Subject: Teaching robot for our lower secondary schools

We buy classroom equipment for the region's schools by open tender. For the new programming course we need a small four-wheel robot car that pupils build, program and drive indoors. We expect to take 2,000 a year. Price carries most of the marks, so this is a cheap product, but each car must serve several classes. Worn parts must be replaceable one by one.

Pupils build it with simple hand tools, without solder or glue. Ready to run it should weigh under 900 g and fit a shelf box of 300 x 230 x 140 mm. It should reach 0.5 m/s, carry 0.2 kg of extras, cross 5 mm mat edges and turn round in a maze lane 400 mm wide. It must follow 20 mm black tape on a pale floor. It must also measure distances from 50 mm to 2 m anywhere from straight ahead to 90 degrees either side, without turning the car.

Our lessons use the 30-pin ESP32 development board: 51.5 x 28.3 mm, pin rows 25.4 mm apart, pins at 2.54 mm, micro USB. It must plug in and be programmable at the desk. No pupil's program, held wheel or reversed battery may damage the car.

A charge should last two hours of lessons. Batteries are charged in the staff room, so they must come out without tools.

Later lesson sets will add an arm, a camera or another way of steering to the same chassis. Please leave places for them.

We assume a normal educational equipment maker: moulding and printing of plastics, light metalwork, sheet cutting, an electronics bench, and the usual catalogue suppliers of drives, fasteners and modules.

---

**What the lane, the mat and the lesson ask**

I plan on 740 g ready to run, so 0.94 kg or 9.2 N with the payload. That is 2.3 N a wheel on a flat floor. On an uneven floor two diagonal wheels can carry it all, 4.6 N each, and I size the wheel mounts for that. Two hours at an average of 8 W needs 16 Wh.

**Turning inside 400 mm**

Steered front wheels are the obvious layout. With a 186 mm wheelbase and 30 degrees of lock the turning radius is 186 / tan 30 = 322 mm, so the car cannot turn round in the lane. Two driven wheels and a ball castor would turn on the spot, but a 12 mm ball meets a 5 mm mat edge almost at the height of its own centre and stops.

I therefore drive all four wheels and steer by skidding. The tyres' outer corners sweep a circle about 320 mm across.

**Torque at each wheel**

The wheels are 66 mm in diameter, with a track of 178 mm. In a skid turn each tyre's friction splits between driving and sideways scrub. With a friction coefficient of 0.8, the driving share is 0.8 x 2.3 N x 93 / √(89² + 93²) = 1.3 N, or 0.044 N m at a 33 mm radius.

A catalogue 48:1 gearmotor gives 0.075 N m at stall behind its bridge and fuse, and 0.02 N m continuously. It can turn the loaded car on a flat floor, but above its steady rating. A quarter turn should last about a second; repeated ones stay open. On two diagonal wheels it would need 0.088 N m and stall, so a stronger gearmotor or a softer chassis is to be worked out.

Four stalled wheels would push with 4 x 0.075 / 0.033 = 9.1 N. The tyres grip with only 0.8 x 9.2 = 7.4 N, so against a wall they slip before the motors stall. At 200 rpm the free speed is 0.69 m/s.

**Two decks, because the head must see over the tyres**

The line sensor wants to be near the floor and the distance sensor wants to be high. On a single deck at the lower level, the ranger's centre would sit at 56.5 mm. Turned sideways it would look into the front tyres, which are 66 mm tall. An upper deck raises the centre to 99.5 mm.

The decks are 40 mm apart on six brass posts. That leaves 14 mm above the motor blocks for leads.

Both decks are 3 mm polycarbonate, milled, and weigh about 200 g together. Acrylic would cost less and could be laser-cut, while a laser chars polycarbonate, but broken acrylic can cut. Aluminium of the same thickness would add about 250 g and break the 900 g limit. At 1.5 mm it would weigh about the same, but it would put bare metal under solder tails and pupils' wiring. A moulded chassis needs a costly tool for 2,000 a year and is harder to change for later lesson sets.

But for the lower deck's longer nose, the decks share one outline and one set of post holes. For later sets both have kingpin holes and tab slots. The upper deck also has fourteen spare M3 holes and a second, crosswise servo window.

**Holding a gearmotor to polycarbonate**

Each gearbox is clamped by two M3 x 30 screws to an aluminium block, and two M3 x 8 screws hold the block from below. The wheel's load acts 39.8 mm outboard of those screws and 20.5 mm along from the block's middle: 4.6 x √(39.8² + 20.5²) = 206 N mm. If only a strip as wide as the block carries it, less the two holes, 7.6 x 3² / 6 = 11.4 mm³ gives 18 MPa. Polycarbonate yields at about 60 MPa. The holes' notch effect and fatigue are still to be worked out. Liquid thread lock would craze it, so the chassis screws have nylon patches or nylon-insert nuts.

**A head that pans**

Three fixed rangers would see three directions only. One ultrasonic module on a 9 g servo covers the whole half circle. Cheap infrared triangulation sensors fall short of 2 m.

The head is about 20 g at some 20 mm radius, or 8 x 10⁻⁶ kg m². Reaching 500 deg/s in 0.1 s takes under 0.001 N m, against the servo's rated 0.06 N m. The bracket is one piece of 2.5 mm polycarbonate, milled and bent hot.

Part-turned, the ranger stands about 6 mm ahead of the upper deck's nose and would hit a wall first. The lower deck's nose therefore runs 10 mm further forward as a bumper, and leads the ranger by nearly 4 mm. Coming off a mat edge tips the ranger forward by 5 / 186 x 81 = 2.2 mm, so the bumper still touches first.

**Three eyes for 20 mm tape**

Three reflective sensors sit 18 mm apart. That is less than the tape's width, so the tape cannot hide between two eyes. It is more than half the width, so centred tape shows to the middle eye alone.

The lenses are 8 mm above the floor, near the middle of their 0.2 to 15 mm range. They lie 7 mm behind the front axle, so they rise with the wheels at a mat edge.

**Power that survives the pupils**

Six AA rechargeables hold about 14 Wh, which is too little. Eight would do, but weigh about 216 g. Two protected 18650 cells hold 2.6 Ah x 7.4 V = 19.2 Wh in 96 g.

The holder lies on the upper deck. Between the decks it would be out of reach, and at 90 mm long it would not fit crosswise between the motor nuts, 84 mm apart. Guards in the holder stop a reversed cell 0.8 mm short of the plate.

The motors run from a 6.3 V converter through transistor bridges of 0.12 ohm. A stalled motor draws at most about 1 A, so its bridge loses 0.12 W and needs no heat sink. This takes more parts than bridge chips. A resettable 0.5 A fuse per motor should end a jam. A diode keeps the USB lead from feeding the motors or servo.

The controller plugs into two socket strips on a 65 x 55 mm carrier board. The carrier and the line sensor board are FR4, etched and soldered at the factory, which also solders the motors' and the battery holder's leads and the ranger's socket.

**Leads**

Motor leads, the line ribbon and the servo lead rise through a 24 x 34 mm window under the carrier, which stands on 15 mm posts. The ranger's ribbon goes down through the front window and up through a slot behind the head, with slack for panning. Shrouded plugs are used for the motors and sensors.

**Building and repairing it**

1. Bolt a block to each gearmotor, and screw all four to the lower deck.
2. Fit the line sensor, plug in its lead and fit the deck posts.
3. Fit the servo, battery holder and board posts to the upper deck. Feed the leads through and screw it on.
4. Fit the carrier, controller and head, then plug in the other leads.
5. Put in the cells, shut the lid and push the wheels on.

The kit needs cross-head drivers, small spanners and one hexagon key for the battery holder. To change a gearmotor, unplug its lead, pull off the wheel and take out two screws from below. The motor and its block then slide out sideways.

**Check against the brief**

- Size: met. The car is 275 x 205 x 125 mm, the box 300 x 230 x 140 mm, and the head stays behind the bumper however it is turned.
- Mass: met by estimate, 740 g against 900 g.
- Speed: met on paper. Rolling takes little torque, so about 0.66 m/s remains, against 0.5 m/s.
- Payload of 0.2 kg: below yield at the wheel mounts, with fatigue open. Repeated loaded turns are to be tested for motor heat, and may need a stronger gearmotor.
- Lane: met on paper on a flat floor, 320 mm swept of 400 mm. To be tested on real floors.
- Mat edge: met for clearance, 8 mm at the lowest point against 5 mm. Climbing is to be tested.
- Tape: met by geometry. Thresholds are to be tested on school floors.
- Distance: the module is rated for 20 mm to 4 m, and the head pans 90 degrees each way. To be tested.
- Two hours: 19.2 / 8 = 2.4 h on paper. Cells worn below 16 Wh must be replaced. To be tested.
- Battery removal, plugging in the ESP32 board, and assembly without solder or glue: met. A thumb frees the lid, two 15-pin strips 25.4 mm apart take the board, and the rest is screwed, tied or pushed together.
- Programming at the desk: open. It works only with the barrel plug out, as told under the weak spots.
- Reversed cells: to be tested. Guards keep a reversed cell off its plate.
- Programs and held wheels: not met. A 0.5 A fuse is only sure to trip near 1 A, all that a stalled motor draws, so its size is still to be settled by test. Also, a program that turns the car on the spot without pause overloads the motors, and the servo has no fuse of its own. The carrier needs a resettable fuse for the servo, and for the motors a cut-out that acts on lasting overload whatever the program does; both have to be sized by test.
- Single replaceable parts: met, all screwed, plugged or pushed on. What is soldered to a board is changed with that board.
- Places for add-ons: drawn, but an arm, a camera and steering are still to be laid out on them.
- Several classes: not shown. Motors, wheels and plugs need a wear test.
- Price: not costed.

**Weak spots**

- A fall onto one wheel can crack the lower deck. There is no backing plate. A fall onto the head can break its bracket or the upper deck. All three are polycarbonate, as broken acrylic can cut; a backing plate and a stronger head mount are to be worked out, and a desk fall is to be tested.
- The barrel plug must come out before a usual USB plug goes in, because the USB socket's centre is only 2.5 mm above its grip. The buyer is still to be asked whether that will do for programming at the desk; if not, the barrel socket must move.
- All motors and the servo stalled draw 4.7 A, above the holder's steady 3 A, until the fuses act. It must be a holder for at least 5 A steady, which may cost more. That is only 6% above an estimated draw, so the draw is to be measured first.
- There are no wheel encoders, so distances driven are only approximate.

**Overloads still to cure**

The model that follows doesn't have the servo's fuse, the motors' cut-out or the stronger battery holder yet. All hold up its release: the holder for the pupils' safety, the others because no program may damage the car.

design.py (build123d, millimetres) builds the pieces and their assembly, and ends with product, the parts list, where each made piece names the folder of its shop programs. Its other words: bodies: what moves as one, the first standing still; joins: how the copies of a body hold; joints: a tree, each at 0 in the pose drawn; rolls: how it runs on the floor; cables: drawn only; order: each copy with the way it comes from, and how far; show: about six seconds of the product at work; along: threaded on before the wire is fixed; carries: the load of its use; yearly: how many are made in a year; spec: the ratings, loads, sizes and flows of such a product; drives: what moves each axis; tools: tool points with their payload. Part 1 of 2:

FILE: design.py
"""Four-wheel programmable robot car. The nose points to -y; +x is the car's own left."""
import math

from build123d import *


# ---- Overall
LENGTH, WIDTH, HEIGHT = 275, 205, 125
AXLE_Y, TYRE_D, TYRE_W = 93, 66, 27
AXLE_Z = TYRE_D / 2
M3_CLEAR, M2_CLEAR = 3.2, 2.2
DRAFT, LEAST_DRAFT = 1, 0.5
LEAN = math.tan(math.radians(LEAST_DRAFT))

# ---- Decks
DECK_T, DECK_GAP, LOWER_Z = 3, 40, 17
LOWER_TOP = LOWER_Z + DECK_T
UPPER_Z = LOWER_TOP + DECK_GAP
UPPER_TOP = UPPER_Z + DECK_T
NOSE_X, WAIST_X, LOBE_X, NOSE_R = 37, 54.5, 69.5, 5
BUMPER = 10  # the lower deck's nose reaches this much further, so that it meets a wall before the part-turned ranger does
DECK_QUARTER = [(WAIST_X, 35), (LOBE_X, 45), (LOBE_X, 63), (WAIST_X, 73), (WAIST_X, 95), (NOSE_X, (LENGTH - BUMPER) / 2)]
POST_X, POST_YS, POST_AF = 31, (-114, 2, 120), 4.7
POSTS = [(s * POST_X, y) for y in POST_YS for s in (1, -1)]
KINGPIN_AT, KINGPIN_D = (60, -53.5), 9.5
TAB_SLOT_AT, TAB_SLOT = (31.5, -126), (6, 3)
SPARE_HOLES = [(20, -127.5), (20, -87.5), (5.2, -67.5), (36, -36), (40, -84), (50, -84), (38, 111.5)]
FRONT_WINDOW_Y, FRONT_WINDOW = -45, (21, 38)
BOARD_WINDOW_Y, BOARD_WINDOW = 7, (24, 34)  # the leads' way under the carrier
RIBBON_SLOT_Y, RIBBON_SLOT = -78, (14, 7)  # passes the ranger lead's JST XH plug, 12.3 x 5.7; behind the head's foot

# ---- Gearmotor, a bought 48 to 1 TT unit: the axle is z, the motor lies at -x, and the halves part on z = 0
CASE_NOSE, CASE_BACK, CASE_W, CASE_T, CASE_R = 11.3, -25.3, 22.5, 18.8, 4
SLEEVE_END, SLEEVE_D, SLEEVE_FLATS = -36.5, 22.3, 17.5
HOOK_X, HOOK = -31.8, (4.6, 5, 1.5)
LUG_X, LUG_W, LUG_T, LUG_HOLE = 14.3, 5.4, 2.5, 2.8
PEG_X, PEG_D, PEG_H = -11, 4, 1.7
MOUNT_X, MOUNT_PITCH = -20.5, 17.5  # the TT gearmotor's two M3 holes
MOUNT_HOLES = [(MOUNT_X, s * MOUNT_PITCH / 2) for s in (1, -1)]
SHAFT_D, SHAFT_FLATS, SHAFT_TIP, FLAT_L, SHAFT_PLAY = 5.4, 3.7, 18.4, 8, 0.1  # TT output shaft
SHAFT_COLLAR = (9, 4)  # keeps the shaft in its case; the gears are left out
UNIT_X = 61.6
MOTOR_D, MOTOR_FLATS, CAN_L, CAP_L, CAP_BOSS_D, CAP_BOSS_H, MOTOR_SHAFT = 20.1, 15.1, 20, 5, 10, 2.2, 2  # size 130
MOTOR_END = CASE_BACK - CAN_L - CAP_L
CAN_TAB = (2, 0.6, 2.4)  # two tabs of the can are bent into the brush cap
TAB_X, TAB_Y = -47.5, 5.8
STRAP_T, STRAP_W, STRAP_TIP, STRAP_RING = 0.8, 9, -27.7, 16.5
TIE_X, TIE_W, TIE_T, MOTOR_LEAD_D = -42.5, 2.5, 1, 1.3

BLOCK_L, BLOCK_T, BLOCK_TAP_PITCH, BLOCK_THREAD, BLOCK_DRILL = 14, 6, 8.5, 7, 9
BLOCK_H = 2 * (AXLE_Z - LOWER_TOP)
BLOCK_X, BLOCK_Y = UNIT_X - (CASE_T + BLOCK_T) / 2, AXLE_Y + MOUNT_X
BLOCK_SCREWS = [(sx * BLOCK_X, sy * BLOCK_Y + k * BLOCK_TAP_PITCH / 2) for sy in (-1, 1) for sx in (1, -1) for k in (-1, 1)]

# ---- Wheel, bought with its tyre on: the hub's face is z = 0, the outer face looks to +z
HUB_X = UNIT_X + SHAFT_TIP - FLAT_L
WHEEL_MID = WIDTH / 2 - TYRE_W / 2 - HUB_X
RIM_W, LIP_R, LIP_T, WELL_R, BARREL_R, LEDGE_R = 26, 27, 1.6, 24.8, 23.2, 21.5
RIM_IN, RIM_OUT = WHEEL_MID - RIM_W / 2, WHEEL_MID + RIM_W / 2
SPOKES, SPOKE_BACK, SPOKE_FACE, SPOKE_ROOT_R, SPOKE_TIP_W = 5, RIM_OUT - 5.6, RIM_OUT - 1, 10.3, 5.2
SPOKE_POCKET, DIMPLE_R, DIMPLE_D = 2.9, 14.5, 1.6
DISH_R, DISH_FLOOR_R, DISH_DEPTH = 8.6, 4.5, 3
HUB_D, SOCKET_PLAY, SOCKET_L = 10.4, 0.02, 12  # the socket slips over the TT shaft, whose flats drive it
GRIP_RIB, GRIP_BITE = (0.6, 6), 0.03  # two narrow ribs in the socket keep the wheel on; a hand pushes it on or off with about 40 N
PITCHES, TREAD_DEPTH, TYRE_WALL, SIDE_RING_R = 20, 0.8, 1.8, 28.5

# ---- Servo, 9 g: its ears lie on z = 0, the output is z, the long end points to -x
PAN_Y = -108.5
SERVO_L, SERVO_W, SERVO_UP, SERVO_DOWN, SERVO_AX, SERVO_WALL = 22.8, 12.2, 7.3, 15.9, 6.1, 0.8
EARS_L, EAR_T, EAR_PITCH, COLLAR_D, COLLAR_H, SPLINE_D, SPLINE_TOP = 32.3, 2.5, 27.8, 11.6, 4.2, 4.8, 15.5
SERVO_MID = SERVO_AX - SERVO_L / 2
EAR_HOLES = [SERVO_MID + s * EAR_PITCH / 2 for s in (-1, 1)]
SQUARE_NUT = (4, 4, 1.2)  # DIN 562 M2: the servo's case, too near for a spanner, keeps it from turning
HORN_TOP, HORN_T, HORN_REACH, HORN_SCREW_X = 17.5, 2, 16, 10

# ---- Head: the foot's underside is z = 0 on the pan axis
FOOT_SPACER = 3  # between horn and foot
HEAD_Z = UPPER_TOP + HORN_TOP + FOOT_SPACER
HEAD_H = HEIGHT - HEAD_Z
HEAD_W, HEAD_T, FACE_Y = 50, 2.5, -12.5
BEND_R = HEAD_T
BEND_OUT = BEND_R + HEAD_T
RELIEF_W = 28
EYE_Z, EYE_PITCH, EYE_D = 16, 26, 16
RANGER, RANGER_HOLES = (46, 21, 1.6), (42, 17)
RANGER_Y, RANGER_PLUG_Z, CRYSTAL_Z = FACE_Y + HEAD_T, 8, -7

# ---- Carrier board, about its own middle
PCB_T, CARRIER, CARRIER_Y, CARRIER_POST = 1.6, (65, 55), 6, 15
CARRIER_TOP = UPPER_TOP + CARRIER_POST + PCB_T
CARRIER_HOLES = [(17.5, -23.5), (19.5, 23.5), (-28.5, -11), (-28.5, 16)]
XH_PITCH, PIN_PITCH, PIN_W, PIN_HOLE = 2.5, 2.54, 0.64, 1  # JST XH and 0.1 inch headers
XH_H, XH_FLOOR, XH_PLUG_TOP = 7, 2, 9.5
MOTOR_SOCKETS = [(-4.5, -23, 0), (-12.5, -23, 0), (-3.5, 23, 180), (-11.3, 23, 180)]  # x, y, turn
SPARE_SOCKETS = [(4.3, 23, 180), (12.1, 23, 180)]
RANGER_SOCKET, LINE_SOCKET = (6.5, -23, 0), (-28.5, 2.5, -90)
SERVO_HEADERS = [(26.5, -20), (27.5, 21)]
ANGLED_HEADERS = [(-22.5, -22), (-20.5, 19.5)]
ESP_AT, ESP_SIZE, ESP_ROWS, ESP_PINS, STRIP_H = (6.5, -0.5), (51.5, 28.3), 25.4, 15, 8.5  # 30-pin ESP32 board
ESP_STRIPS = [(ESP_AT[0], ESP_AT[1] + s * ESP_ROWS / 2) for s in (-1, 1)]
JACK_AT, JACK_FRONT, JACK_AXIS, JACK_TABS = (19.3, -1), 13.7, 6.5, [(0, 0), (6, 0), (3, 4.7)]  # 5.5 x 2.1 barrel socket
JACK_SLOT, JACK_TAB = (3, 1), (2.4, 0.4)
CONTACT_GRIP = 0.04

# ---- Power switch, a bought latching push switch that lies on the carrier: the origin is under the middle of its face, and the plunger points to +x
POWER_SWITCH_AT, POWER_SWITCH, POWER_TRAVEL = (32.2, -10.6), (6, 6, 4.5), 1.5
PLUNGER, PLUNGER_TIP = (2.2, 3.2, 2.8), (2.6, 2.2, 1.8)  # length, width and height of its two steps
PLUNGER_Z, PLUNGER_FLANGE, SWITCH_WALL, SWITCH_PLAY = POWER_SWITCH[2] / 2, (2, 4.2, 3.2), 1, 0.1  # the flange runs behind the case's front wall
SWITCH_PINS = [(-5.2, y) for y in (-2, 0, 2)]
SWITCH_LEGS, LEG_HOLE = [(-1.8, y) for y in (-3.2, 3.2)], 1.3

# ---- Line sensor, about the middle sensor
LINE_Y, LINE_W, LINE_END_D, LINE_PITCH, LINE_SPACER = -86, 54, 15, 18, 1.5
LINE_TAIL = (34, 21)
LINE_HOLES, LINE_PLUG_AT, LINE_TAILS_SLOT = [(12.5, 11), (-12.5, 11)], (0, 17, 180), (14, 3)
LINE_EYES = [(k * LINE_PITCH, 0) for k in (1, 0, -1)]
TCRT, TCRT_LEGS, TCRT_BEVEL = (10.2, 5.8, 7), (5.5, 2.54), 1.65  # Vishay TCRT5000L, with long leads; the bevelled end, at -x, holds the LED
LINE_Z = LOWER_TOP + LINE_SPACER
LINE_EYE_Z = 8  # the lenses above the floor, in the middle of their range of 0.2 to 15
LINE_EYE_DROP = LINE_Z - LINE_EYE_Z - TCRT[2]  # the eyes are soldered in a jig, this far off the board
LINE_TRIMMER_AT = (5, RIBBON_SLOT_Y - LINE_Y)  # a trimming tool reaches it through the upper deck's slot, beside the ribbon

# ---- Battery box, bought with its contacts and switch: the underside's middle is the origin
BOX_Y, BOX_L, BOX_W, BOX_H, BOX_WALL, BOX_SEAM, BOX_R = 77, 90, 42, 22.5, 1.5, 14.5, 1.5
BOX_END = 1.8 - BOX_L / 2
BOX_SCREW_X, BOX_PAD_TOP, SUNK_HEAD_D = 20, 2.1, 6.72  # ISO 10642 M3, flush so that no cell can meet it
CELL_D, CELL_L, CELL_Y, CELL_Z = 18.6, 69, 9.6, 11  # 18650 with its protection board; the springs take 65 to 70
BUTTON_D, BUTTON_H = 6.6, 1.2
CONTACT_T, CONTACT_W, CONTACT_H, CONTACT_Y, SLOT_W = 0.5, 18, 16, 10.1, 0.6
GUARD_T, GUARD_GAP = 0.7, 8  # the slots' front walls pass a cell's button only: a reversed cell stops 0.8 short of the plate
LANCE_Z, LANCE, LANCE_OUT = 1, (3, 2), 0.5  # each plate's lanced barb catches in a pocket of the wall behind it, and holds 50 N
SIGN, SIGN_DEPTH = (5, 1), 0.3  # plus and minus in the floor of each bay
# Conical spring, four turns that nest flat, 13 long when free, 1.3 N/mm: 5 N on a 65 cell, 10 N on a 69, 12 N on a 70
SPRING_D, SPRING_TIP_D, SPRING_WIRE, SPRING_FITTED = 12.8, 6.3, 0.8, 5
PARTITION_X, PARTITION_T = BOX_END + 2 * CONTACT_T + CELL_L + SPRING_FITTED, 1.4
LEDGE_X, LEDGE_L, LATCH_Y, LATCH_Z, LID_PLAY, LID_TRAVEL = PARTITION_X + PARTITION_T, 2.5, 17.4, 12, 0.2, 3.2
HOOK_TOE, HOOK_HEEL = LEDGE_X + 0.2, LEDGE_X + 6.4  # the lid's two hooks
TONGUE_W, TONGUE_Z, TONGUE_T, BARB, BARB_X = 6, 19, 1.3, 0.5, BOX_END - 0.9
BOX_SWITCH_AT, BOX_SWITCH, BOX_SWITCH_TRAVEL = (39.9, 6, 11.8), (7, 15, 7), 6
KNOB_FLANGE = (1, 5.7)  # runs behind the switch's frame
LEAD_NOTCH_Y, LEAD_Z, LEAD_D, LEAD_GRIP = -12.5, 12, 1.5, 1.2

UP = (Align.CENTER, Align.CENTER, Align.MIN)
DOWN = (Align.CENTER, Align.CENTER, Align.MAX)
DOWNWARD = Plane.XY.rotated((180, 0, 0))


def both_sides(points):
    return [(s * x, y) for x, y in points for s in (1, -1)]


def row(count, pitch):
    return [(k - (count - 1) / 2) * pitch for k in range(count)]


def polar(radius, angle):
    return radius * math.cos(angle), radius * math.sin(angle)


def flatted(diameter, flats):
    """A circle with two flats that face +y and -y."""
    with BuildSketch() as section:
        Circle(diameter / 2)
        Rectangle(diameter + 1, flats, mode=Mode.INTERSECT)
    return section.sketch


# ======== Decks and head bracket
# Milled from sheet with a 2 mm cutter, which leaves a 1 mm radius in inner corners drawn square; the servo's rounded corners clear it. The bracket's 1.8 and 2 mm holes are drilled

def deck_blank(bumper=0):
    """Outline and openings that both decks share; a bumper lengthens the nose."""
    half = [(x, -y) for x, y in reversed(DECK_QUARTER)] + DECK_QUARTER
    half[0] = (NOSE_X, half[0][1] - bumper)
    with BuildSketch() as blank:
        Polygon(*half, *[(-x, y) for x, y in reversed(half)], align=None)
        ends = blank.vertices().group_by(Axis.Y)
        fillet(ends[0] + ends[-1], NOSE_R)
        with Locations(*POSTS):
            Circle(M3_CLEAR / 2, mode=Mode.SUBTRACT)
        with Locations(*both_sides([KINGPIN_AT])):
            Circle(KINGPIN_D / 2, mode=Mode.SUBTRACT)
        with Locations(*both_sides([TAB_SLOT_AT])):
            Rectangle(*TAB_SLOT, mode=Mode.SUBTRACT)
    return blank.sketch


def make_lower_deck():
    blank = deck_blank(BUMPER)
    with BuildPart() as deck:
        with BuildSketch():
            add(blank)
            with Locations(*BLOCK_SCREWS, *[(x, LINE_Y + y) for x, y in LINE_HOLES]):
                Circle(M3_CLEAR / 2, mode=Mode.SUBTRACT)
            with Locations(*[(x, LINE_Y + y) for x, y in LINE_EYES]):
                RectangleRounded(TCRT[0] + 2, TCRT[1] + 2, 1, mode=Mode.SUBTRACT)
            with Locations((0, LINE_Y + LINE_PLUG_AT[1])):
                SlotOverall(*LINE_TAILS_SLOT, mode=Mode.SUBTRACT)  # clears the solder tails of the line sensor's socket
        extrude(amount=DECK_T)
    return deck.part


def make_upper_deck():
    blank = deck_blank()
    window = (SERVO_W + 0.5, SERVO_L + 0.5)
    with BuildPart() as deck:
        with BuildSketch():
            add(blank)
            with Locations(*both_sides(SPARE_HOLES), *[(x, CARRIER_Y + y) for x, y in CARRIER_HOLES], *both_sides([(BOX_SCREW_X, BOX_Y)])):
                Circle(M3_CLEAR / 2, mode=Mode.SUBTRACT)
            with Locations((0, PAN_Y + SERVO_MID)):  # the servo's window, with a keyhole for each ear screw
                Rectangle(*window, mode=Mode.SUBTRACT)
                SlotCenterToCenter(EAR_PITCH, M2_CLEAR, rotation=90, mode=Mode.SUBTRACT)
            with Locations((SERVO_MID, PAN_Y)):  # the same window crosswise, for the steered version
                Rectangle(*window, rotation=90, mode=Mode.SUBTRACT)
                with GridLocations(EAR_PITCH + 1, 0, 2, 1):
                    Circle(1.25, mode=Mode.SUBTRACT)
            with Locations((0, FRONT_WINDOW_Y)):
                Rectangle(*FRONT_WINDOW, mode=Mode.SUBTRACT)
            with Locations((0, BOARD_WINDOW_Y)):
                RectangleRounded(*BOARD_WINDOW, 3, mode=Mode.SUBTRACT)
            with Locations((0, RIBBON_SLOT_Y)):
                RectangleRounded(*RIBBON_SLOT, 1, mode=Mode.SUBTRACT)
        extrude(amount=DECK_T)
    return deck.part


def head_face():
    """The upright leg above the bend, seen from the front: x across, y up."""
    side = [(HEAD_W / 2, BEND_OUT), (HEAD_W / 2, HEAD_H), (22.5, HEAD_H), (15.5, HEAD_H - 3.7), (11, HEAD_H - 3.7), (11, HEAD_H - 2.2)]
    with BuildSketch() as face:
        Polygon(*side, *[(-x, y) for x, y in reversed(side)], align=None)
        fillet(face.vertices().group_by(Axis.Y)[-1], 1)
        with Locations((0, EYE_Z)):
            with GridLocations(EYE_PITCH, 0, 2, 1):
                Circle(EYE_D / 2 + 0.25, mode=Mode.SUBTRACT)
            with GridLocations(*RANGER_HOLES, 2, 2):
                Circle(0.9, mode=Mode.SUBTRACT)
        with Locations((0, EYE_Z + RANGER_PLUG_Z)):
            Rectangle(10.5, 3.5, mode=Mode.SUBTRACT)  # clears the socket's solder tails
        with Locations((0, EYE_Z + CRYSTAL_Z)):
            SlotOverall(11, 4.2, mode=Mode.SUBTRACT)  # clears the crystal
        with Locations(*both_sides([(7.2, HEAD_H - 6)])):
            Circle(1, mode=Mode.SUBTRACT)
    return face.sketch


def head_foot():
    """The level leg behind the bend."""
    side = [(HEAD_W / 2, FACE_Y + BEND_OUT), (HEAD_W / 2, 7), (15, 18)]
    with BuildSketch() as foot:
        Polygon(*side, *[(-x, y) for x, y in reversed(side)], align=None)
        Circle(2.5, mode=Mode.SUBTRACT)  # lets a driver reach the horn's screw
        with Locations(*both_sides([(HORN_SCREW_X, 0)])):
            Circle(1, mode=Mode.SUBTRACT)
    return foot.sketch


def make_head_bracket():
    face, foot = head_face(), head_foot()
    with BuildPart() as bracket:
        with BuildSketch(Plane.YZ):
            with Locations((FACE_Y + BEND_OUT, BEND_OUT)):
                Circle(BEND_OUT)
                Circle(BEND_R, mode=Mode.SUBTRACT)
                Rectangle(BEND_OUT, BEND_OUT, align=Align.MAX, mode=Mode.INTERSECT)
        extrude(amount=HEAD_W / 2, both=True)
        Box(RELIEF_W, HEAD_W, HEAD_H, mode=Mode.SUBTRACT)
        extrude(foot, amount=HEAD_T, dir=(0, 0, 1))
        extrude(Plane.XZ.offset(-FACE_Y) * face, amount=HEAD_T, dir=(0, 1, 0))
    return bracket.part


def make_motor_block():
    with BuildPart() as block:
        Box(BLOCK_T, BLOCK_L, BLOCK_H, align=UP)
        with Locations(*[(0, y, 0) for y in row(2, BLOCK_TAP_PITCH)]):
            Cylinder(1.5, BLOCK_THREAD, align=UP, mode=Mode.SUBTRACT)  # M3
            Cylinder(1.25, BLOCK_DRILL, align=UP, mode=Mode.SUBTRACT)
        with Locations(*[(0, 0, BLOCK_H / 2 + z) for z in row(2, MOUNT_PITCH)]):
            Cylinder(M3_CLEAR / 2, BLOCK_T, rotation=(0, 90, 0), mode=Mode.SUBTRACT)
    return block.part


# ======== Gearmotor

def case_half(way):
    """What both halves have; way is -1 for the inboard one and 1 for the outboard one."""
    sleeve, seat = flatted(SLEEVE_D, SLEEVE_FLATS), flatted(MOTOR_D + 0.2, MOTOR_FLATS + 0.2)
    face, side = (Plane.XY, UP) if way > 0 else (DOWNWARD, DOWN)
    with BuildPart() as half:
        with BuildSketch(face) as plan:
            with Locations(((CASE_NOSE + CASE_BACK) / 2, 0)):
                Rectangle(CASE_NOSE - CASE_BACK, CASE_W)
            fillet(plan.vertices().group_by(Axis.X)[-1], CASE_R)
            fillet(plan.vertices().group_by(Axis.X)[0], 1.2)
        extrude(amount=CASE_T / 2, taper=DRAFT)
        fillet(half.edges().group_by(Axis.Z)[-1 if way > 0 else 0], 0.6)
        extrude(Plane.YZ.offset(SLEEVE_END) * sleeve, amount=CASE_BACK + 1 - SLEEVE_END, dir=(1, 0, 0))
        with Locations((HOOK_X, 0, way * SLEEVE_FLATS / 2)):
            Box(*HOOK, align=side)
        split(bisect_by=face)
        extrude(Plane.YZ.offset(SLEEVE_END) * seat, amount=CASE_BACK - SLEEVE_END, dir=(1, 0, 0), mode=Mode.SUBTRACT)
        Cylinder(SHAFT_COLLAR[0] / 2 + SHAFT_PLAY, SHAFT_COLLAR[1] + 2 * SHAFT_PLAY, mode=Mode.SUBTRACT)
        with Locations(*MOUNT_HOLES):
            Hole(M3_CLEAR / 2)
    return half.part


def make_inner_case():
    half = case_half(-1)
    with BuildPart() as case:
        add(half)
        with BuildSketch():  # nose lug
            with Locations((LUG_X, 0)):
                Rectangle(LUG_X - CASE_NOSE + 1, LUG_W, align=(Align.MAX, Align.CENTER))
                Circle(LUG_W / 2)
                Circle(LUG_HOLE / 2, mode=Mode.SUBTRACT)
        extrude(amount=-LUG_T)
        Hole((SHAFT_D + SHAFT_PLAY) / 2)
    return case.part


def make_outer_case():
    half = case_half(1)
    with BuildPart() as case:
        add(half)
        with Locations((0, 0, CASE_T / 2)):
            Cylinder(4.5, 0.6, align=UP)
        with Locations((PEG_X, 0, CASE_T / 2)):
            Cylinder(PEG_D / 2, PEG_H, align=UP)  # locating peg
        Hole((SHAFT_D + SHAFT_PLAY) / 2)
    return case.part


def make_output_shaft():
    """One moulding from tip to tip, with two flats at each end."""
    flats = flatted(SHAFT_D, SHAFT_FLATS)
    with BuildPart() as shaft:
        extrude(flats, amount=SHAFT_TIP, both=True)
        ends = shaft.edges().group_by(Axis.Z)
        chamfer(ends[0] + ends[-1], 0.3)
        Cylinder(SHAFT_D / 2, 2 * (SHAFT_TIP - FLAT_L))
        Cylinder(SHAFT_COLLAR[0] / 2, SHAFT_COLLAR[1])
    return shaft.part


def strap_line(offset):
    """The strap's inner face in the xz plane, or a line that far outside it."""
    return [(MOTOR_END - offset, MOTOR_FLATS / 2 + offset), (TIE_X + 2, MOTOR_FLATS / 2 + offset), (SLEEVE_END - 0.5, SLEEVE_FLATS / 2 + offset), (STRAP_TIP, SLEEVE_FLATS / 2 + offset)]


def make_motor_strap():
    with BuildPart() as strap:
        with BuildSketch(Plane.XZ):
            for offset, mode in ((STRAP_T, Mode.ADD), (0, Mode.SUBTRACT)):
                Polygon(*[(x, -z) for x, z in strap_line(offset)], *reversed(strap_line(offset)), align=None, mode=mode)
        extrude(amount=STRAP_W / 2, both=True)
        with BuildSketch(Plane.YZ.offset(MOTOR_END)):
            Circle(STRAP_RING / 2)
        extrude(amount=-STRAP_T)
        with Locations((MOTOR_END, 0, 0)):
            Cylinder(CAP_BOSS_D / 2 + 0.1, 4, rotation=(0, 90, 0), mode=Mode.SUBTRACT)
        with Locations((HOOK_X - 0.2, 0, 0)):
            Box(HOOK[0] + 0.4, HOOK[1] + 0.4, CASE_T + 2, mode=Mode.SUBTRACT)
    return strap.part


def can_tabs():
    with BuildPart() as tabs:
        with Locations(*[(CASE_BACK - CAN_L - CAN_TAB[0] / 2, s * (MOTOR_D - CAN_TAB[1]) / 2, 0) for s in (1, -1)]):
            Box(*CAN_TAB)
    return tabs.part


def make_motor_can():
    """With the end of the rotor's shaft, which shows in the brush cap."""
    outside, front, tabs = flatted(MOTOR_D, MOTOR_FLATS), Plane.YZ.offset(CASE_BACK), can_tabs()
    with BuildPart() as can:
        extrude(front * outside, amount=CAN_L, dir=(-1, 0, 0))
        add(tabs)
        with Locations(front):
            Cylinder(MOTOR_SHAFT / 2, CAN_L + CAP_L + CAP_BOSS_H + 0.6, align=DOWN)
    return can.part


def make_motor_cap():
    outside, front, tabs = flatted(MOTOR_D, MOTOR_FLATS), Plane.YZ.offset(CASE_BACK - CAN_L), can_tabs()
    with BuildPart() as cap:
        extrude(front * outside, amount=CAP_L, dir=(-1, 0, 0))
        with Locations(front.offset(-CAP_L)):
            Cylinder(CAP_BOSS_D / 2, CAP_BOSS_H, align=DOWN)
        chamfer(cap.edges().group_by(Axis.X)[0], 0.4)
        add(tabs, mode=Mode.SUBTRACT)
        with Locations(front):
            Cylinder(MOTOR_SHAFT / 2 + 0.02, 2 * CAP_L, align=DOWN, mode=Mode.SUBTRACT)
        with Locations(*[(TAB_X, s * TAB_Y, 0.5 - MOTOR_FLATS / 2) for s in (1, -1)]):
            Box(2, 0.5, 2.5, align=DOWN)  # solder tabs
    return cap.part


def make_cable_tie():
    """Drawn round the can, the strap and, on its -y side, the motor's two leads."""
    over_leads = MOTOR_FLATS / 2 + MOTOR_LEAD_D
    with BuildSketch() as loop:
        add(flatted(MOTOR_D, MOTOR_FLATS + 2 * STRAP_T))
        Polygon((8.7, -5), (-8.7, -5), (-TAB_Y - 0.5, -over_leads), (TAB_Y + 0.5, -over_leads), align=None)
    outside = offset(loop.sketch, TIE_T)
    with BuildPart() as tie:
        with Locations((MOTOR_D / 2 + 1.9, 0, 0)):
            Box(3.6, 5, 4.7)
        fillet(tie.edges(), 0.7)
        extrude(outside, amount=TIE_W / 2, both=True)
        extrude(loop.sketch, amount=TIE_W, both=True, mode=Mode.SUBTRACT)
    return tie.part


# ======== Wheel

def spoke_pockets():
    """Each spoke is cored from behind, either side of a rib."""
    with BuildSketch() as pockets:
        with PolarLocations(0, SPOKES):
            Polygon((9, 0.55), (21, 0.55), (21, 1.7), (9, 4.4), align=None)
            Polygon((9, -4.4), (21, -1.7), (21, -0.55), (9, -0.55), align=None)
    return pockets.sketch


def make_rim():
    lip_in, lip_out, ledge = RIM_IN + LIP_T, RIM_OUT - LIP_T, SPOKE_BACK + LIP_T
    socket, pockets, step = flatted(SHAFT_D + SOCKET_PLAY, SHAFT_FLATS + SOCKET_PLAY), spoke_pockets(), 2 * math.pi / SPOKES
    tip_r, crest = BARREL_R + 0.4, SHAFT_D / 2 - GRIP_BITE
    tip = math.asin(SPOKE_TIP_W / 2 / tip_r)
    with BuildPart() as rim:
        with BuildSketch(Plane.XY.offset(SPOKE_BACK)) as star:
            Polygon(*[polar(r, k * step + a) for k in range(SPOKES) for r, a in ((tip_r, -tip), (tip_r, tip), (SPOKE_ROOT_R, step / 2))], align=None)
            fillet(star.vertices().sort_by_distance((0, 0, 0))[:SPOKES], 2)
        extrude(amount=SPOKE_FACE - SPOKE_BACK, taper=3)
        extrude(Plane.XY.offset(SPOKE_BACK) * pockets, amount=SPOKE_POCKET, taper=2, mode=Mode.SUBTRACT)
        with BuildSketch(Plane.XZ) as barrel:
            Polygon((BARREL_R, RIM_IN), (LIP_R, RIM_IN), (LIP_R, lip_in - 0.2), (WELL_R, lip_in), (WELL_R, lip_out), (LIP_R, lip_out + 0.2), (LIP_R, RIM_OUT),
                    (BARREL_R + 0.2, RIM_OUT), (BARREL_R - 0.6, ledge), (LEDGE_R + 0.1, ledge), (LEDGE_R, SPOKE_BACK), (BARREL_R - 0.35, SPOKE_BACK), align=None)
            fillet(barrel.vertices().group_by(Axis.Y)[-1], 0.6)
            Polygon((0, 0), (HUB_D / 2, 0), (HUB_D / 2 + 0.45, SPOKE_BACK), (0, SPOKE_BACK), align=None)
        revolve(axis=Axis.Z)
        with BuildSketch(Plane.XZ):  # the dish in the hub's face
            with BuildLine():
                Polyline((DISH_R, SPOKE_FACE), (0, SPOKE_FACE), (0, SPOKE_FACE - DISH_DEPTH), (DISH_FLOOR_R, SPOKE_FACE - DISH_DEPTH))
                RadiusArc((DISH_FLOOR_R, SPOKE_FACE - DISH_DEPTH), (DISH_R, SPOKE_FACE), -9)
            make_face()
        revolve(axis=Axis.Z, mode=Mode.SUBTRACT)
        with Locations((0, 0, SPOKE_FACE)):
            with PolarLocations(DIMPLE_R, SPOKES):
                Hole(DIMPLE_D / 2, 0.4)
        extrude(socket, amount=SOCKET_L, mode=Mode.SUBTRACT)
        chamfer(rim.faces().sort_by(Axis.Z)[0].inner_wires()[0].edges(), 0.4)
        with BuildSketch(Plane.XZ):  # the gripping ribs, each with a ramp at the socket's mouth
            Polygon((crest + 0.1, 0.6), (crest + 0.1, FLAT_L), (crest, FLAT_L), (crest, FLAT_L - GRIP_RIB[1]), align=None)
            mirror(about=Plane.YZ)
        extrude(amount=GRIP_RIB[0] / 2, both=True)
    return rim.part


def tyre_crown(radius):
    """Half the crown of that radius, as (r, z): the middle, the groove beside the chevrons, and two points of the shoulder."""
    return (radius, 0), (radius - 0.35, 6.6), (radius - 0.8, 9.5), (radius - 1.8, 12)


def tread_blocks():
    """One pitch of tread: two chevron halves, half a pitch apart, and a shoulder block beside each."""
    middle, *shoulder = tyre_crown(TYRE_D / 2)
    with BuildSketch(Plane.XZ) as band:
        with BuildLine():
            ThreePointArc(*shoulder)
            Polyline(shoulder[-1], *[(r - 2 * TREAD_DEPTH, z) for r, z in reversed(tyre_crown(TYRE_D / 2))], middle, shoulder[0])
        make_face()
    blocks = []
    for outline, lag in (([(-4.7, 0.7), (1.3, 0.7), (4.7, 5.8), (-1.3, 5.8)], 0.25), ([(-3.1, 7.6), (2.9, 7.6), (3.2, 11.1), (-2.8, 11.1)], 0.55)):
        with BuildPart() as block:
            revolve(band.sketch, axis=Axis.Z)
            with BuildSketch(Plane.YZ.offset(-TYRE_D / 2 - 0.5)):
                Polygon(*outline, align=None)
            extrude(amount=5, taper=-12, mode=Mode.INTERSECT)
        blocks += [block.part.rotate(Axis.Z, lag * 360 / PITCHES), mirror(block.part, Plane.XY).rotate(Axis.Z, (lag + 0.5) * 360 / PITCHES)]
    return blocks


def make_tyre():
    """About its own middle plane; hollow, with a bead behind each lip of the rim."""
    base, bead, blocks = TYRE_D / 2 - TREAD_DEPTH, RIM_W / 2 - LIP_T, tread_blocks()
    middle, *shoulder = tyre_crown(base)
    bulge = (SIDE_RING_R + 0.4, TYRE_W / 2)
    with BuildPart() as tyre:
        with BuildSketch(Plane.XZ):
            with BuildLine():
                Line(middle, shoulder[0])
                ThreePointArc(*shoulder)
                RadiusArc(shoulder[-1], bulge, -2.5)
                Polyline(bulge, (SIDE_RING_R, TYRE_W / 2), (SIDE_RING_R - 0.2, TYRE_W / 2 - 0.25), (LIP_R + 0.3, TYRE_W / 2 - 0.25), (LIP_R, RIM_W / 2),  # a ring steps the sidewall
                         (LIP_R, bead + 0.2), (WELL_R, bead), (WELL_R, bead - TYRE_WALL), (LIP_R, bead - TYRE_WALL),
                         (LIP_R + 1.5, 10.8), (base - TYRE_WALL - 0.5, 7.5), (base - TYRE_WALL - 0.5, 0), middle)
            make_face()
            mirror(about=Plane.XZ)
        revolve(axis=Axis.Z)
        with PolarLocations(0, PITCHES):
            add(blocks)
    return tyre.part


# ======== Battery box

def box_block(inset, bottom, top, seam=BOX_SEAM):
    """The box's outside between two heights, or a block that far inside it; widest at the seam."""
    start, end = sorted((bottom, top), key=lambda z: abs(z - seam))
    with BuildPart() as block:
        with BuildSketch(Plane((0, 0, start), z_dir=(0, 0, end - start), x_dir=(1, 0, 0))):
            RectangleRounded(BOX_L - 2 * inset, BOX_W - 2 * inset, max(BOX_R - inset, 0.5))
        extrude(amount=top - bottom, taper=LEAST_DRAFT)
        if not inset:
            fillet(block.edges().group_by(Axis.Z)[-1 if end > start else 0], 1.2)
    return block.part


def rib(x, y, length, width, bottom, top):
    """A drafted rib that grows from bottom to top (either way)."""
    with BuildPart() as solid:
        with BuildSketch(Plane((x, y, bottom), z_dir=(0, 0, top - bottom), x_dir=(1, 0, 0))):
            Rectangle(length, width)
        extrude(amount=abs(top - bottom), taper=LEAST_DRAFT)
    return solid.part


def tall_end():
    """The inner face of the end that the lid shuts against."""
    return Plane((BOX_END, 0, BOX_WALL), z_dir=(1, 0, LEAN))


def latch_windows():
    """Openings in the floor through which the mould forms the underside of each ledge."""
    return [rib(LEDGE_X + LEDGE_L / 2, s * (LATCH_Y - 0.2), LEDGE_L + 0.7, 2.4, 0, LATCH_Z) for s in (1, -1)]


def contact_guard(wall_x, way):
    """The front wall of one end's slots, as high as the box: wide open at the spring, and at the plus plate only to the button. It lies that way from the wall."""
    with BuildPart() as guard:
        with BuildSketch(Plane.YZ.offset(wall_x + way * SLOT_W)):
            with Locations((0, BOX_WALL)):
                Rectangle(BOX_W - 2 * BOX_WALL + 0.6, BOX_SEAM - BOX_WALL, align=(Align.CENTER, Align.MIN))
            for y, width in ((way * CELL_Y, SPRING_D + 0.8), (-way * CELL_Y, GUARD_GAP)):
                with Locations((y, CELL_Z - width / 2)):
                    Rectangle(width, BOX_H, align=(Align.CENTER, Align.MIN), mode=Mode.SUBTRACT)
        extrude(amount=way * GUARD_T)
    return guard.part


def make_battery_box():
    lower, upper, room = box_block(0, 0, BOX_SEAM), box_block(0, BOX_SEAM, BOX_H), box_block(BOX_WALL, BOX_WALL, BOX_SEAM)
    sx, sy, sz = BOX_SWITCH_AT
    inner_w, inner_end = BOX_W - 2 * BOX_WALL + 0.6, BOX_L / 2 - BOX_WALL
    bay_x, bay_l = (LEDGE_X + inner_end) / 2, inner_end - LEDGE_X + 1  # from the partition to the end wall
    saddles = [rib(x, 0, 1.1, inner_w, BOX_WALL, 5.5) for x in (-32, 10)]
    ribs = [rib(PARTITION_X + PARTITION_T / 2, 0, PARTITION_T, inner_w, BOX_WALL, BOX_SEAM)]
    ribs += [contact_guard(BOX_END, 1), contact_guard(PARTITION_X, -1), rib(PARTITION_X - SLOT_W / 2, 0, SLOT_W + 0.4, 2 * CONTACT_Y - CONTACT_W - 0.2, BOX_WALL, BOX_SEAM)]
    ribs += [rib(sx, sy + s * (BOX_SWITCH[1] / 2 + 0.7), BOX_SWITCH[0] + 1.6, 1.2, BOX_WALL, BOX_SEAM - 1) for s in (1, -1)]  # the switch's cradle
    ribs += [rib(bay_x, sy + s * 4, bay_l, 1.2, BOX_WALL, sz - BOX_SWITCH[2] / 2) for s in (1, -1)]  # its seats also back the partition
    ribs += [rib(sx - BOX_SWITCH[0] / 2 - 0.6, sy, 1.2, BOX_SWITCH[1] + 2.6, BOX_WALL, sz - 1.5)]
    ribs += [rib(x, LEAD_NOTCH_Y + y, length, 1.1, BOX_WALL, BOX_SEAM - 0.5) for x, y, length in ((bay_x, 2, bay_l), (bay_x + 2.5, -2, 6.5))]  # the lead's channel
    ribs += [rib(x, LEAD_NOTCH_Y, 1.1, 4, BOX_WALL, BOX_SEAM - 0.5) for x in (bay_x, bay_x + 2.8)]  # and two webs that pinch it
    ribs += [rib(LEDGE_X + LEDGE_L / 2, s * (LATCH_Y + 1.7), LEDGE_L + 0.4, 2, BOX_WALL, LATCH_Z) for s in (1, -1)]  # under the ledges
    windows = latch_windows()
    with BuildPart() as box:
        add(upper)
        split(bisect_by=tall_end(), keep=Keep.BOTTOM)
        add(lower)
        with BuildPart(mode=Mode.SUBTRACT):
            add(room)
            split(bisect_by=tall_end())
        add(saddles)
        with Locations(*[(-9, y, CELL_Z) for y in (CELL_Y, -CELL_Y)]):
            Cylinder(CELL_D / 2, 50, rotation=(0, 90, 0), mode=Mode.SUBTRACT)
        add(ribs)
        with Locations(*[(LEDGE_X + LEDGE_L, s * (LATCH_Y + 0.9), LATCH_Z) for s in (1, -1)]):
            Box(LEDGE_L + 0.5, 3.6, 2.2, align=(Align.MAX, Align.CENTER, Align.MIN))  # ledges for the lid's hooks
        add(windows, mode=Mode.SUBTRACT)
        with Locations(*[(x, s * CONTACT_Y, BOX_WALL + LANCE_Z) for x in (BOX_END, PARTITION_X) for s in (1, -1)]):
            Box(2 * SLOT_W, LANCE[0] + 0.4, LANCE[1] + 0.1, align=UP, mode=Mode.SUBTRACT)  # pockets for the plates' barbs
        with BuildSketch(Plane.XY.offset(BOX_WALL)):  # polarity signs
            left, right = BOX_END + 6, PARTITION_X - 6
            with Locations(*[(x, s * CELL_Y) for x in (left, right) for s in (1, -1)]):
                Rectangle(*SIGN, rotation=90)
            with Locations((left, -CELL_Y), (right, CELL_Y)):
                Rectangle(*SIGN)
        extrude(amount=-SIGN_DEPTH, mode=Mode.SUBTRACT)
        with Locations((-BOX_L / 2, 0, TONGUE_Z + TONGUE_T + 0.1)):  # the tongue's slot, with room to press the barb free
            Box(6, TONGUE_W + 2 * LID_PLAY, TONGUE_T + BARB + 0.5, align=DOWN, mode=Mode.SUBTRACT)
        with Locations((BARB_X + 0.15, 0, TONGUE_Z)):  # the step that the barb catches behind
            Box(3, TONGUE_W + 2 * LID_PLAY, TONGUE_T + BARB + LID_PLAY, align=(Align.MAX, Align.CENTER, Align.MIN), mode=Mode.SUBTRACT)
        with BuildSketch(Plane.YZ.offset(inner_end - 0.2)):  # notches for the switch's knob and the lead
            with Locations((sy, BOX_SEAM)):
                Trapezoid(13.2, 5.3, 88, rotation=180, align=(Align.CENTER, Align.MIN))
            with Locations((LEAD_NOTCH_Y, BOX_SEAM)):
                Trapezoid(6.5, 4.5, 88, rotation=180, align=(Align.CENTER, Align.MIN))
        extrude(amount=2, mode=Mode.SUBTRACT)
        with BuildSketch(Plane.YZ.offset(bay_x - 1)):
            with Locations((LEAD_NOTCH_Y, BOX_SEAM)):
                Trapezoid(LEAD_GRIP + 0.1, 4.3, 89, rotation=180, align=(Align.CENTER, Align.MIN))
        extrude(amount=4.8, mode=Mode.SUBTRACT)
        with Locations(*[(x, 0, BOX_PAD_TOP) for x in (BOX_SCREW_X, -BOX_SCREW_X)]):
            Cylinder(4.5, 1, align=DOWN)
            CounterSinkHole(M3_CLEAR / 2, SUNK_HEAD_D / 2, counter_sink_angle=90)
    return box.part


def ledge_notch():
    """The mouth of the lid's hooks, in the xz plane, with a lead-in at the toe."""
    throat, instep = LEDGE_X + LEDGE_L + 0.3, LATCH_Z - LID_PLAY
    with BuildSketch(Plane.XZ) as notch:
        Polygon((HOOK_TOE - 0.2, instep - 0.5), (HOOK_TOE + 0.8, instep), (throat, instep), (throat, BOX_SEAM), (HOOK_TOE - 0.2, BOX_SEAM), align=None)
    return notch.sketch


def make_battery_lid():
    """A thumb on the grip presses the barb free; the lid then slides out from under the ledges and lifts off."""
    ceiling, wall = BOX_H - BOX_WALL, BOX_W / 2 - BOX_WALL
    outside, room = box_block(0, BOX_SEAM, BOX_H), box_block(BOX_WALL, BOX_SEAM, ceiling)
    sx, sy, sz = BOX_SWITCH_AT
    ribs = [rib(x, 0, 1, 3 * CELL_Y, ceiling, CELL_Z + CELL_D / 2 + LID_PLAY) for x in (-15, 15)]  # keep the cells down
    ribs += [rib(sx - 2.5, sy, 3.5, 1.1, ceiling, sz + BOX_SWITCH[2] / 2 + LID_PLAY)]  # and the switch
    for s in (1, -1):  # hooks, and webs that brace them and centre the lid between the box's walls
        ribs += [rib((HOOK_TOE + HOOK_HEEL) / 2, s * LATCH_Y, HOOK_HEEL - HOOK_TOE, 1.3, ceiling, LATCH_Z - 2.7),
                 rib(HOOK_HEEL - 1.5, s * (wall - 1.15), 1.1, 2, ceiling, LATCH_Z), rib(HOOK_HEEL - 1.5, s * wall, 1.1, 1, ceiling, BOX_SEAM)]
    top, notch = TONGUE_Z + TONGUE_T, ledge_notch()
    with BuildPart() as lid:
        add(outside)
        add(room, mode=Mode.SUBTRACT)
        split(bisect_by=tall_end().offset(0.1))
        add(ribs)
        with BuildSketch(Plane.XZ):  # the tongue that enters the box's tall end; its barb has a 30 degree lead-in and a square back
            Polygon((BARB_X - 1.1, TONGUE_Z), (BOX_END + 1.5, TONGUE_Z), (BOX_END + 2.5, ceiling), (BOX_END - 0.05, ceiling), (BOX_END - 0.05, top),
                    (BARB_X, top), (BARB_X, top + BARB), (BARB_X - 0.1, top + BARB), (BARB_X - 1.1, top - 0.1), align=None)
        extrude(amount=TONGUE_W / 2, both=True)
        extrude(notch, amount=LATCH_Y + 1, both=True, mode=Mode.SUBTRACT)
        with BuildSketch(Plane.XY.offset(BOX_H)):  # thumb grip, as an arrow
            for k in range(4):
                with Locations((-38 + 1.8 * k, 0)):
                    Rectangle(0.9, 8 - 2 * k)
        extrude(amount=-0.3, mode=Mode.SUBTRACT)
    return lid.part


def lanced(outline, places, way):
    """A contact plate in its own xy plane, with a barb at each place along x whose free upper end stands out that way along z."""
    top, out = LANCE_Z + LANCE[1], way * LANCE_OUT
    with BuildPart() as plate:
        extrude(outline, amount=CONTACT_T)
        with Locations(*[(x, LANCE_Z) for x in places]):
            Box(*LANCE, 2 * CONTACT_T, align=(Align.CENTER, Align.MIN, Align.CENTER), mode=Mode.SUBTRACT)
        with BuildSketch(*[Plane.YZ.offset(x) for x in places]):
            Polygon((LANCE_Z, 0), (top, out), (top, out + CONTACT_T), (LANCE_Z, CONTACT_T), align=None)
        extrude(amount=LANCE[0] / 2 - 0.1, both=True)
    return plate.part


def make_cell_contact():
    """The tab takes a wire."""
    with BuildSketch() as plate:
        Rectangle(CONTACT_W, CONTACT_H, align=(Align.CENTER, Align.MIN))
        with Locations((0, CONTACT_H)):
            Rectangle(4, 2, align=(Align.CENTER, Align.MIN))
        fillet(plate.vertices(), 0.8)
        with Locations((0, CONTACT_H)):
            Circle(0.75, mode=Mode.SUBTRACT)
    return lanced(plate.sketch, [0], 1)


def make_cell_bridge():
    """Joins the two cells in series."""
    with BuildSketch() as plate:
        RectangleRounded(2 * CONTACT_Y + CONTACT_W, CONTACT_H, 0.8, align=(Align.CENTER, Align.MIN))
    return lanced(plate.sketch, [CONTACT_Y, -CONTACT_Y], -1)


def make_cell_spring():
    """As fitted, with its wide end on z = 0; the coils are drawn as a cone."""
    with BuildPart() as spring:
        Cone(SPRING_D / 2, SPRING_TIP_D / 2, SPRING_FITTED, align=UP)
        Cone(SPRING_D / 2 - SPRING_WIRE, SPRING_TIP_D / 2 - SPRING_WIRE, SPRING_FITTED, align=UP, mode=Mode.SUBTRACT)
    return spring.part


def make_cell():
    with BuildPart() as cell:
        Cylinder(CELL_D / 2, CELL_L - BUTTON_H, align=UP)
        chamfer(cell.edges().filter_by(GeomType.CIRCLE), 0.4)
        Cylinder(BUTTON_D / 2, CELL_L, align=UP)
    return cell.part


def make_box_switch():
    with BuildPart() as switch:
        Box(*BOX_SWITCH)
        with Locations((BOX_SWITCH[0] / 2, 0, 0)):
            Box(4, 6 + BOX_SWITCH_TRAVEL, 4.6, mode=Mode.SUBTRACT)
        with Locations((BOX_SWITCH[0] / 2 - 2, 0, 0)):
            Box(KNOB_FLANGE[0] + 0.1, 6 + BOX_SWITCH_TRAVEL, KNOB_FLANGE[1] + 0.1, align=(Align.MIN, Align.CENTER, Align.CENTER), mode=Mode.SUBTRACT)
        with Locations(*[(-BOX_SWITCH[0] / 2 - 1, y, 1) for y in row(3, 4.7)]):
            Box(2, 0.5, 1.8)  # solder tags
    return switch.part


def make_box_switch_knob():
    with BuildPart() as knob:
        Box(3.9, 6, 4.5, align=(Align.MIN, Align.CENTER, Align.CENTER))
        Box(KNOB_FLANGE[0], 6, KNOB_FLANGE[1], align=(Align.MIN, Align.CENTER, Align.CENTER))
        with Locations(*[(3.9, y, 0) for y in row(3, 1.6)]):
            Box(0.6, 0.6, 5, mode=Mode.SUBTRACT)
    return knob.part


# ======== Boards and what stands on them

def xh_pins(count, x, y, turn):
    return [(x + u * math.cos(math.radians(turn)), y + u * math.sin(math.radians(turn))) for u in row(count, XH_PITCH)]


def switch_holes(places):
    return [(POWER_SWITCH_AT[0] + u, POWER_SWITCH_AT[1] + v) for u, v in places]


def carrier_pins():
    """Where the leads of sockets, headers and the switch pass through the carrier."""
    pins = [p for at in MOTOR_SOCKETS + SPARE_SOCKETS for p in xh_pins(2, *at)] + xh_pins(4, *RANGER_SOCKET) + xh_pins(5, *LINE_SOCKET)
    pins += [(x + u, y + v) for x, y in SERVO_HEADERS for u in row(2, PIN_PITCH) for v in row(3, PIN_PITCH)]
    pins += [(x + u, y) for x, y in ANGLED_HEADERS for u in row(4, PIN_PITCH)]
    pins += [(x + u, y) for x, y in ESP_STRIPS for u in row(ESP_PINS, PIN_PITCH)]
    return pins + switch_holes(SWITCH_PINS)


def carrier_outline():
    with BuildSketch() as outline:
        RectangleRounded(*CARRIER, 2)
    return outline.sketch


def make_carrier_board():
    outline = carrier_outline()
    with BuildPart() as board:
        with BuildSketch():
            add(outline)
            with Locations(*CARRIER_HOLES):
                Circle(M3_CLEAR / 2, mode=Mode.SUBTRACT)
            with Locations(*carrier_pins()):
                Circle(PIN_HOLE / 2, mode=Mode.SUBTRACT)
            with Locations(*switch_holes(SWITCH_LEGS)):
                Circle(LEG_HOLE / 2, mode=Mode.SUBTRACT)
            for (u, v), turn in zip(JACK_TABS, (90, 90, 0)):
                with Locations((JACK_AT[0] + u, JACK_AT[1] + v)):
                    SlotOverall(*JACK_SLOT, rotation=turn, mode=Mode.SUBTRACT)
        extrude(amount=PCB_T)
    return board.part


def line_outline():
    with BuildSketch() as outline:
        SlotOverall(LINE_W, LINE_END_D)
        Rectangle(*LINE_TAIL, align=(Align.CENTER, Align.MIN))
        fillet(outline.vertices().filter_by(lambda v: v.Y > 1 and abs(abs(v.X) - LINE_TAIL[0] / 2) < 0.01), 1.5)
    return outline.sketch


def make_line_board():
    outline = line_outline()
    with BuildPart() as board:
        with BuildSketch():
            add(outline)
            with Locations(*LINE_HOLES):
                Circle(M3_CLEAR / 2, mode=Mode.SUBTRACT)
            with Locations(*xh_pins(5, *LINE_PLUG_AT)):
                Circle(PIN_HOLE / 2, mode=Mode.SUBTRACT)
            with Locations(*LINE_EYES):
                with GridLocations(*TCRT_LEGS, 2, 2):
                    Circle(PIN_HOLE / 2, mode=Mode.SUBTRACT)
        extrude(amount=PCB_T)
    return board.part


def make_line_eye():
    """It looks down; z = 0 is its back, from which the leads rise."""
    length, width, height = TCRT
    with BuildPart() as eye:
        Box(length, width, height - 1.5, align=DOWN)
        chamfer(eye.edges().filter_by(Axis.Z).group_by(Axis.X)[0], TCRT_BEVEL)
        with Locations(*[(x, 0, 0) for x in row(2, 4.4)]):
            Cylinder(1.5, height - 0.2, align=DOWN)
        fillet(eye.edges().group_by(Axis.Z)[0], 0.8)
        Box(0.8, width, height, align=DOWN)
        with GridLocations(*TCRT_LEGS, 2, 2):
            Box(PIN_W, PIN_W, LINE_EYE_DROP + PCB_T + 1, align=UP)
    return eye.part

def make_xh_socket(count):
    """The pins' row is the x axis; the keying slots face -y."""
    length = (count - 1) * XH_PITCH + 4.9
    with BuildPart() as socket:
        with Locations((0, 0.5, 0)):
            Box(length, 5.75, XH_H, align=UP)
        with Locations((0, 0.5, XH_FLOOR)):
            Box(length - 1.6, 4.15, XH_H, align=UP, mode=Mode.SUBTRACT)
        with Locations(*[(x, -2, XH_FLOOR + 1) for x in row(2, length - 4.4)]):
            Box(1.2, 1.2, XH_H, align=UP, mode=Mode.SUBTRACT)
        with Locations(*[(x, 0, -3.2) for x in row(count, XH_PITCH)]):
            Box(PIN_W, PIN_W, 9.5, align=UP)
    return socket.part


def make_xh_plug(count):
    length = (count - 1) * XH_PITCH + 4.9
    with BuildPart() as plug:
        with Locations((0, 0.5, XH_FLOOR)):
            Box(length - 1.6 + CONTACT_GRIP, 4.15, XH_PLUG_TOP - XH_FLOOR, align=UP)
        with Locations((0, 0.5, XH_PLUG_TOP)):
            Box(length - 0.2, 4.15, 0.9, align=DOWN)
        with Locations(*[(x, -1.8, XH_FLOOR + 1.5) for x in row(2, length - 4.4)]):
            Box(1, 1, 4, align=UP)  # keys
        with Locations(*[(x, 0, 0) for x in row(count, XH_PITCH)]):
            Box(PIN_W, PIN_W, 6.6, align=UP, mode=Mode.SUBTRACT)
    return plug.part


def make_header_bar(columns, rows):
    with BuildPart() as bar:
        with BuildSketch():
            Rectangle(columns * PIN_PITCH, rows * PIN_PITCH)
            with GridLocations(PIN_PITCH, PIN_PITCH, columns, rows):
                Rectangle(PIN_W - CONTACT_GRIP, PIN_W, mode=Mode.SUBTRACT)
        extrude(amount=PIN_PITCH)
    return bar.part


def make_servo_header_pins():
    with BuildPart() as pins:
        with Locations((0, 0, -3)):
            with GridLocations(PIN_PITCH, PIN_PITCH, 2, 3):
                Box(PIN_W, PIN_W, 11.5, align=UP)
    return pins.part


def make_angled_header_pins():
    with BuildPart() as pins:
        with Locations(*[(x, -PIN_W / 2, 6.5) for x in row(4, PIN_PITCH)]):
            Box(PIN_W, PIN_W, 9.5, align=(Align.CENTER, Align.MIN, Align.MAX))
            Box(PIN_W, 8, PIN_W, align=(Align.CENTER, Align.MIN, Align.MAX))
    return pins.part


def make_servo_plug():
    with BuildPart() as plug:
        Box(PIN_PITCH, 3 * PIN_PITCH, 14, align=UP)
        with GridLocations(0, PIN_PITCH, 1, 3):
            Box(PIN_W - CONTACT_GRIP, PIN_W, 6.5, align=UP, mode=Mode.SUBTRACT)
        with Locations(*[(PIN_PITCH / 2, y, 6) for y in row(3, PIN_PITCH)]):
            Box(0.6, 1.4, 3, mode=Mode.SUBTRACT)  # the contacts' latches
    return plug.part


def make_socket_strip():
    with BuildPart() as strip:
        Box(ESP_PINS * PIN_PITCH, PIN_PITCH, STRIP_H, align=UP)
        with GridLocations(PIN_PITCH, 0, ESP_PINS, 1):
            Box(PIN_W, PIN_W, 3, align=DOWN)
        with Locations(*[(x, 0, STRIP_H) for x in row(ESP_PINS, PIN_PITCH)]):
            Box(PIN_W - CONTACT_GRIP, PIN_W, 6.5, align=DOWN, mode=Mode.SUBTRACT)
    return strip.part


def make_controller_board():
    """The underside is z = 0, the USB socket at +x."""
    with BuildPart() as board:
        with BuildSketch():
            RectangleRounded(*ESP_SIZE, 2)
            with GridLocations(ESP_SIZE[0] - 4.5, ESP_SIZE[1] - 4.8, 2, 2):
                Circle(1.4, mode=Mode.SUBTRACT)
        extrude(amount=PCB_T)
        with GridLocations(0, ESP_ROWS, 1, 2):
            Box(ESP_PINS * PIN_PITCH, PIN_PITCH, PIN_PITCH, align=DOWN)
        with GridLocations(PIN_PITCH, ESP_ROWS, ESP_PINS, 2):
            Box(PIN_W, PIN_W, 6, mode=Mode.SUBTRACT)
        for x, y, size in ((-12.9, 0, (25.5, 18, 0.8)), (13, 4.5, (5, 5, 0.9)), (11.5, -5, (6.5, 3.5, 1.6)), (7, 6.5, (1.4, 2.9, 1)), (7, 1.5, (1.4, 2.9, 1))):
            with Locations((x, y, PCB_T)):  # radio module, USB bridge, regulator, two transistors
                Box(*size, align=UP)
    return board.part


def make_controller_metal():
    """Shield, USB socket, buttons, chip parts and pins."""
    with BuildPart() as metal:
        with Locations((-10, 0, PCB_T + 0.8)):
            Box(17.6, 15.8, 2.3, align=UP)
        fillet(metal.edges().group_by(Axis.Z)[-1], 0.3)
        with Locations((-3.6, -5.6, PCB_T + 3.1)):
            Hole(0.5, 0.5)
        with Locations((23.4, 0, PCB_T)):
            Box(5.6, 7.5, 2.6, align=UP)
        with Locations((24.4, 0, PCB_T + 0.3)):
            Box(4, 6.9, 2, align=UP, mode=Mode.SUBTRACT)  # micro USB
        with Locations(*[(20.5, y, PCB_T) for y in row(2, 15)]):
            Box(4, 3, 1.5, align=UP)
            Cylinder(0.9, 2.2, align=UP)
        with Locations(*[(3, y, PCB_T) for y in row(8, 2)]):
            Box(1.6, 0.8, 0.5, align=UP)
        with Locations((11.5, -8, PCB_T)):
            Box(3, 1.8, 0.4, align=UP)
        with Locations((-10, 0, PCB_T)):
            with GridLocations(1.27, 19, 14, 2):
                Box(0.8, 1, 0.6, align=UP)
        with Locations((0, 0, PCB_T + 0.8)):
            with GridLocations(PIN_PITCH, ESP_ROWS, ESP_PINS, 2):
                Box(PIN_W, PIN_W, 11, align=DOWN)
    return metal.part


def make_controller_capacitor():
    with BuildPart() as capacitor:
        with Locations((6.3, -5.5, PCB_T)):
            Box(1.8, 3.4, 1.7, align=UP)
    return capacitor.part


def make_barrel_socket():
    """The centre pin's tab is the origin; the plug enters from +x."""
    mouth = Plane.YZ.offset(JACK_FRONT)
    with BuildPart() as socket:
        with BuildSketch(mouth):
            Rectangle(9, JACK_AXIS, align=(Align.CENTER, Align.MIN))
            with Locations((0, JACK_AXIS)):
                Circle(4.05)
        extrude(amount=-14.5)
        with Locations((JACK_FRONT, 0, 0)):
            Box(3.5, 9, 11, align=(Align.MAX, Align.CENTER, Align.MIN))
        for bore, depth in ((6.4, 3.5), (5.5 - CONTACT_GRIP, 9.5)):
            with BuildSketch(mouth):
                with Locations((0, JACK_AXIS)):
                    Circle(bore / 2)
                    Circle(1, mode=Mode.SUBTRACT)
            extrude(amount=-depth, mode=Mode.SUBTRACT)
        for at, turn in zip(JACK_TABS, (90, 90, 0)):
            with Locations((*at, -1)):
                Box(*JACK_TAB, 5, rotation=(0, 0, turn))
    return socket.part


def make_barrel_plug():
    """5.5 x 2.1; the grip's face is z = 0 and the barrel points to -z."""
    with BuildPart() as plug:
        with BuildSketch(Plane.XZ):
            Polygon((1.05, -9.5), (2.75, -9.5), (2.75, 0), (4.2, 0), (4.9, 1), (4.9, 19), (3.9, 23), (2.9, 35), (0, 35), (0, 0), (1.05, 0), align=None)
            with Locations(*[(4.9, z) for z in (7, 8.5, 10)]):
                Rectangle(0.4, 0.5, mode=Mode.SUBTRACT)
        revolve(axis=Axis.Z)
        with Locations(*[(s * 3.3, 0, 25 + 2.7 * k) for k in range(4) for s in (1, -1)]):
            Box(3.8, 9, 1.2, mode=Mode.SUBTRACT)  # slots of the strain relief
    return plug.part


def make_power_switch():
    """Push on, push off; its spring and heart-shaped latch are left out."""
    length, width, height = POWER_SWITCH
    behind = (Align.MAX, Align.CENTER, Align.CENTER)
    with BuildPart() as switch:
        with Locations((0, 0, PLUNGER_Z)):
            Box(length, width, height, align=behind)
            chamfer(switch.edges().filter_by(Axis.X).group_by(Axis.Z)[-1], 0.3)
            Box(SWITCH_WALL, *[size + SWITCH_PLAY for size in PLUNGER[1:]], align=behind, mode=Mode.SUBTRACT)
        with Locations((-SWITCH_WALL, 0, PLUNGER_Z)):
            Box(PLUNGER_FLANGE[0] + POWER_TRAVEL, *[size + SWITCH_PLAY for size in PLUNGER_FLANGE[1:]], align=behind, mode=Mode.SUBTRACT)
        with Locations(*SWITCH_PINS):
            Box(0.4, 0.6, PCB_T + 1.5, align=DOWN)
        with Locations(*[(x, y, PLUNGER_Z) for x, y in SWITCH_LEGS]):
            Box(1, 0.5, PLUNGER_Z + PCB_T + 1.5, align=DOWN)  # the frame's legs take the finger's push
    return switch.part


def make_power_switch_knob():
    """The stepped plunger, released."""
    ahead = (Align.MIN, Align.CENTER, Align.CENTER)
    with BuildPart() as knob:
        with Locations((PLUNGER[0], 0, PLUNGER_Z)):
            Box(*PLUNGER_TIP, align=ahead)
        chamfer(knob.edges().group_by(Axis.X)[-1], 0.2)
        with Locations((-SWITCH_WALL, 0, PLUNGER_Z)):
            Box(SWITCH_WALL + PLUNGER[0], *PLUNGER[1:], align=ahead)
            Box(*PLUNGER_FLANGE, align=(Align.MAX, Align.CENTER, Align.CENTER))
    return knob.part


# ======== Servo and ranger

def servo_block(inset):
    with BuildPart() as block:
        with Locations((SERVO_MID, 0, inset - SERVO_DOWN)):
            Box(SERVO_L - 2 * inset, SERVO_W - 2 * inset, SERVO_UP + SERVO_DOWN - 2 * inset, align=UP)
        fillet(block.edges().filter_by(Axis.Z), 0.5)
        Cylinder(COLLAR_D / 2 - inset, SERVO_UP + COLLAR_H - inset, align=UP)
        with Locations((-6.4, 0, 0)):
            Cylinder(2.8 - inset, SERVO_UP + COLLAR_H - inset, align=UP)
    return block.part
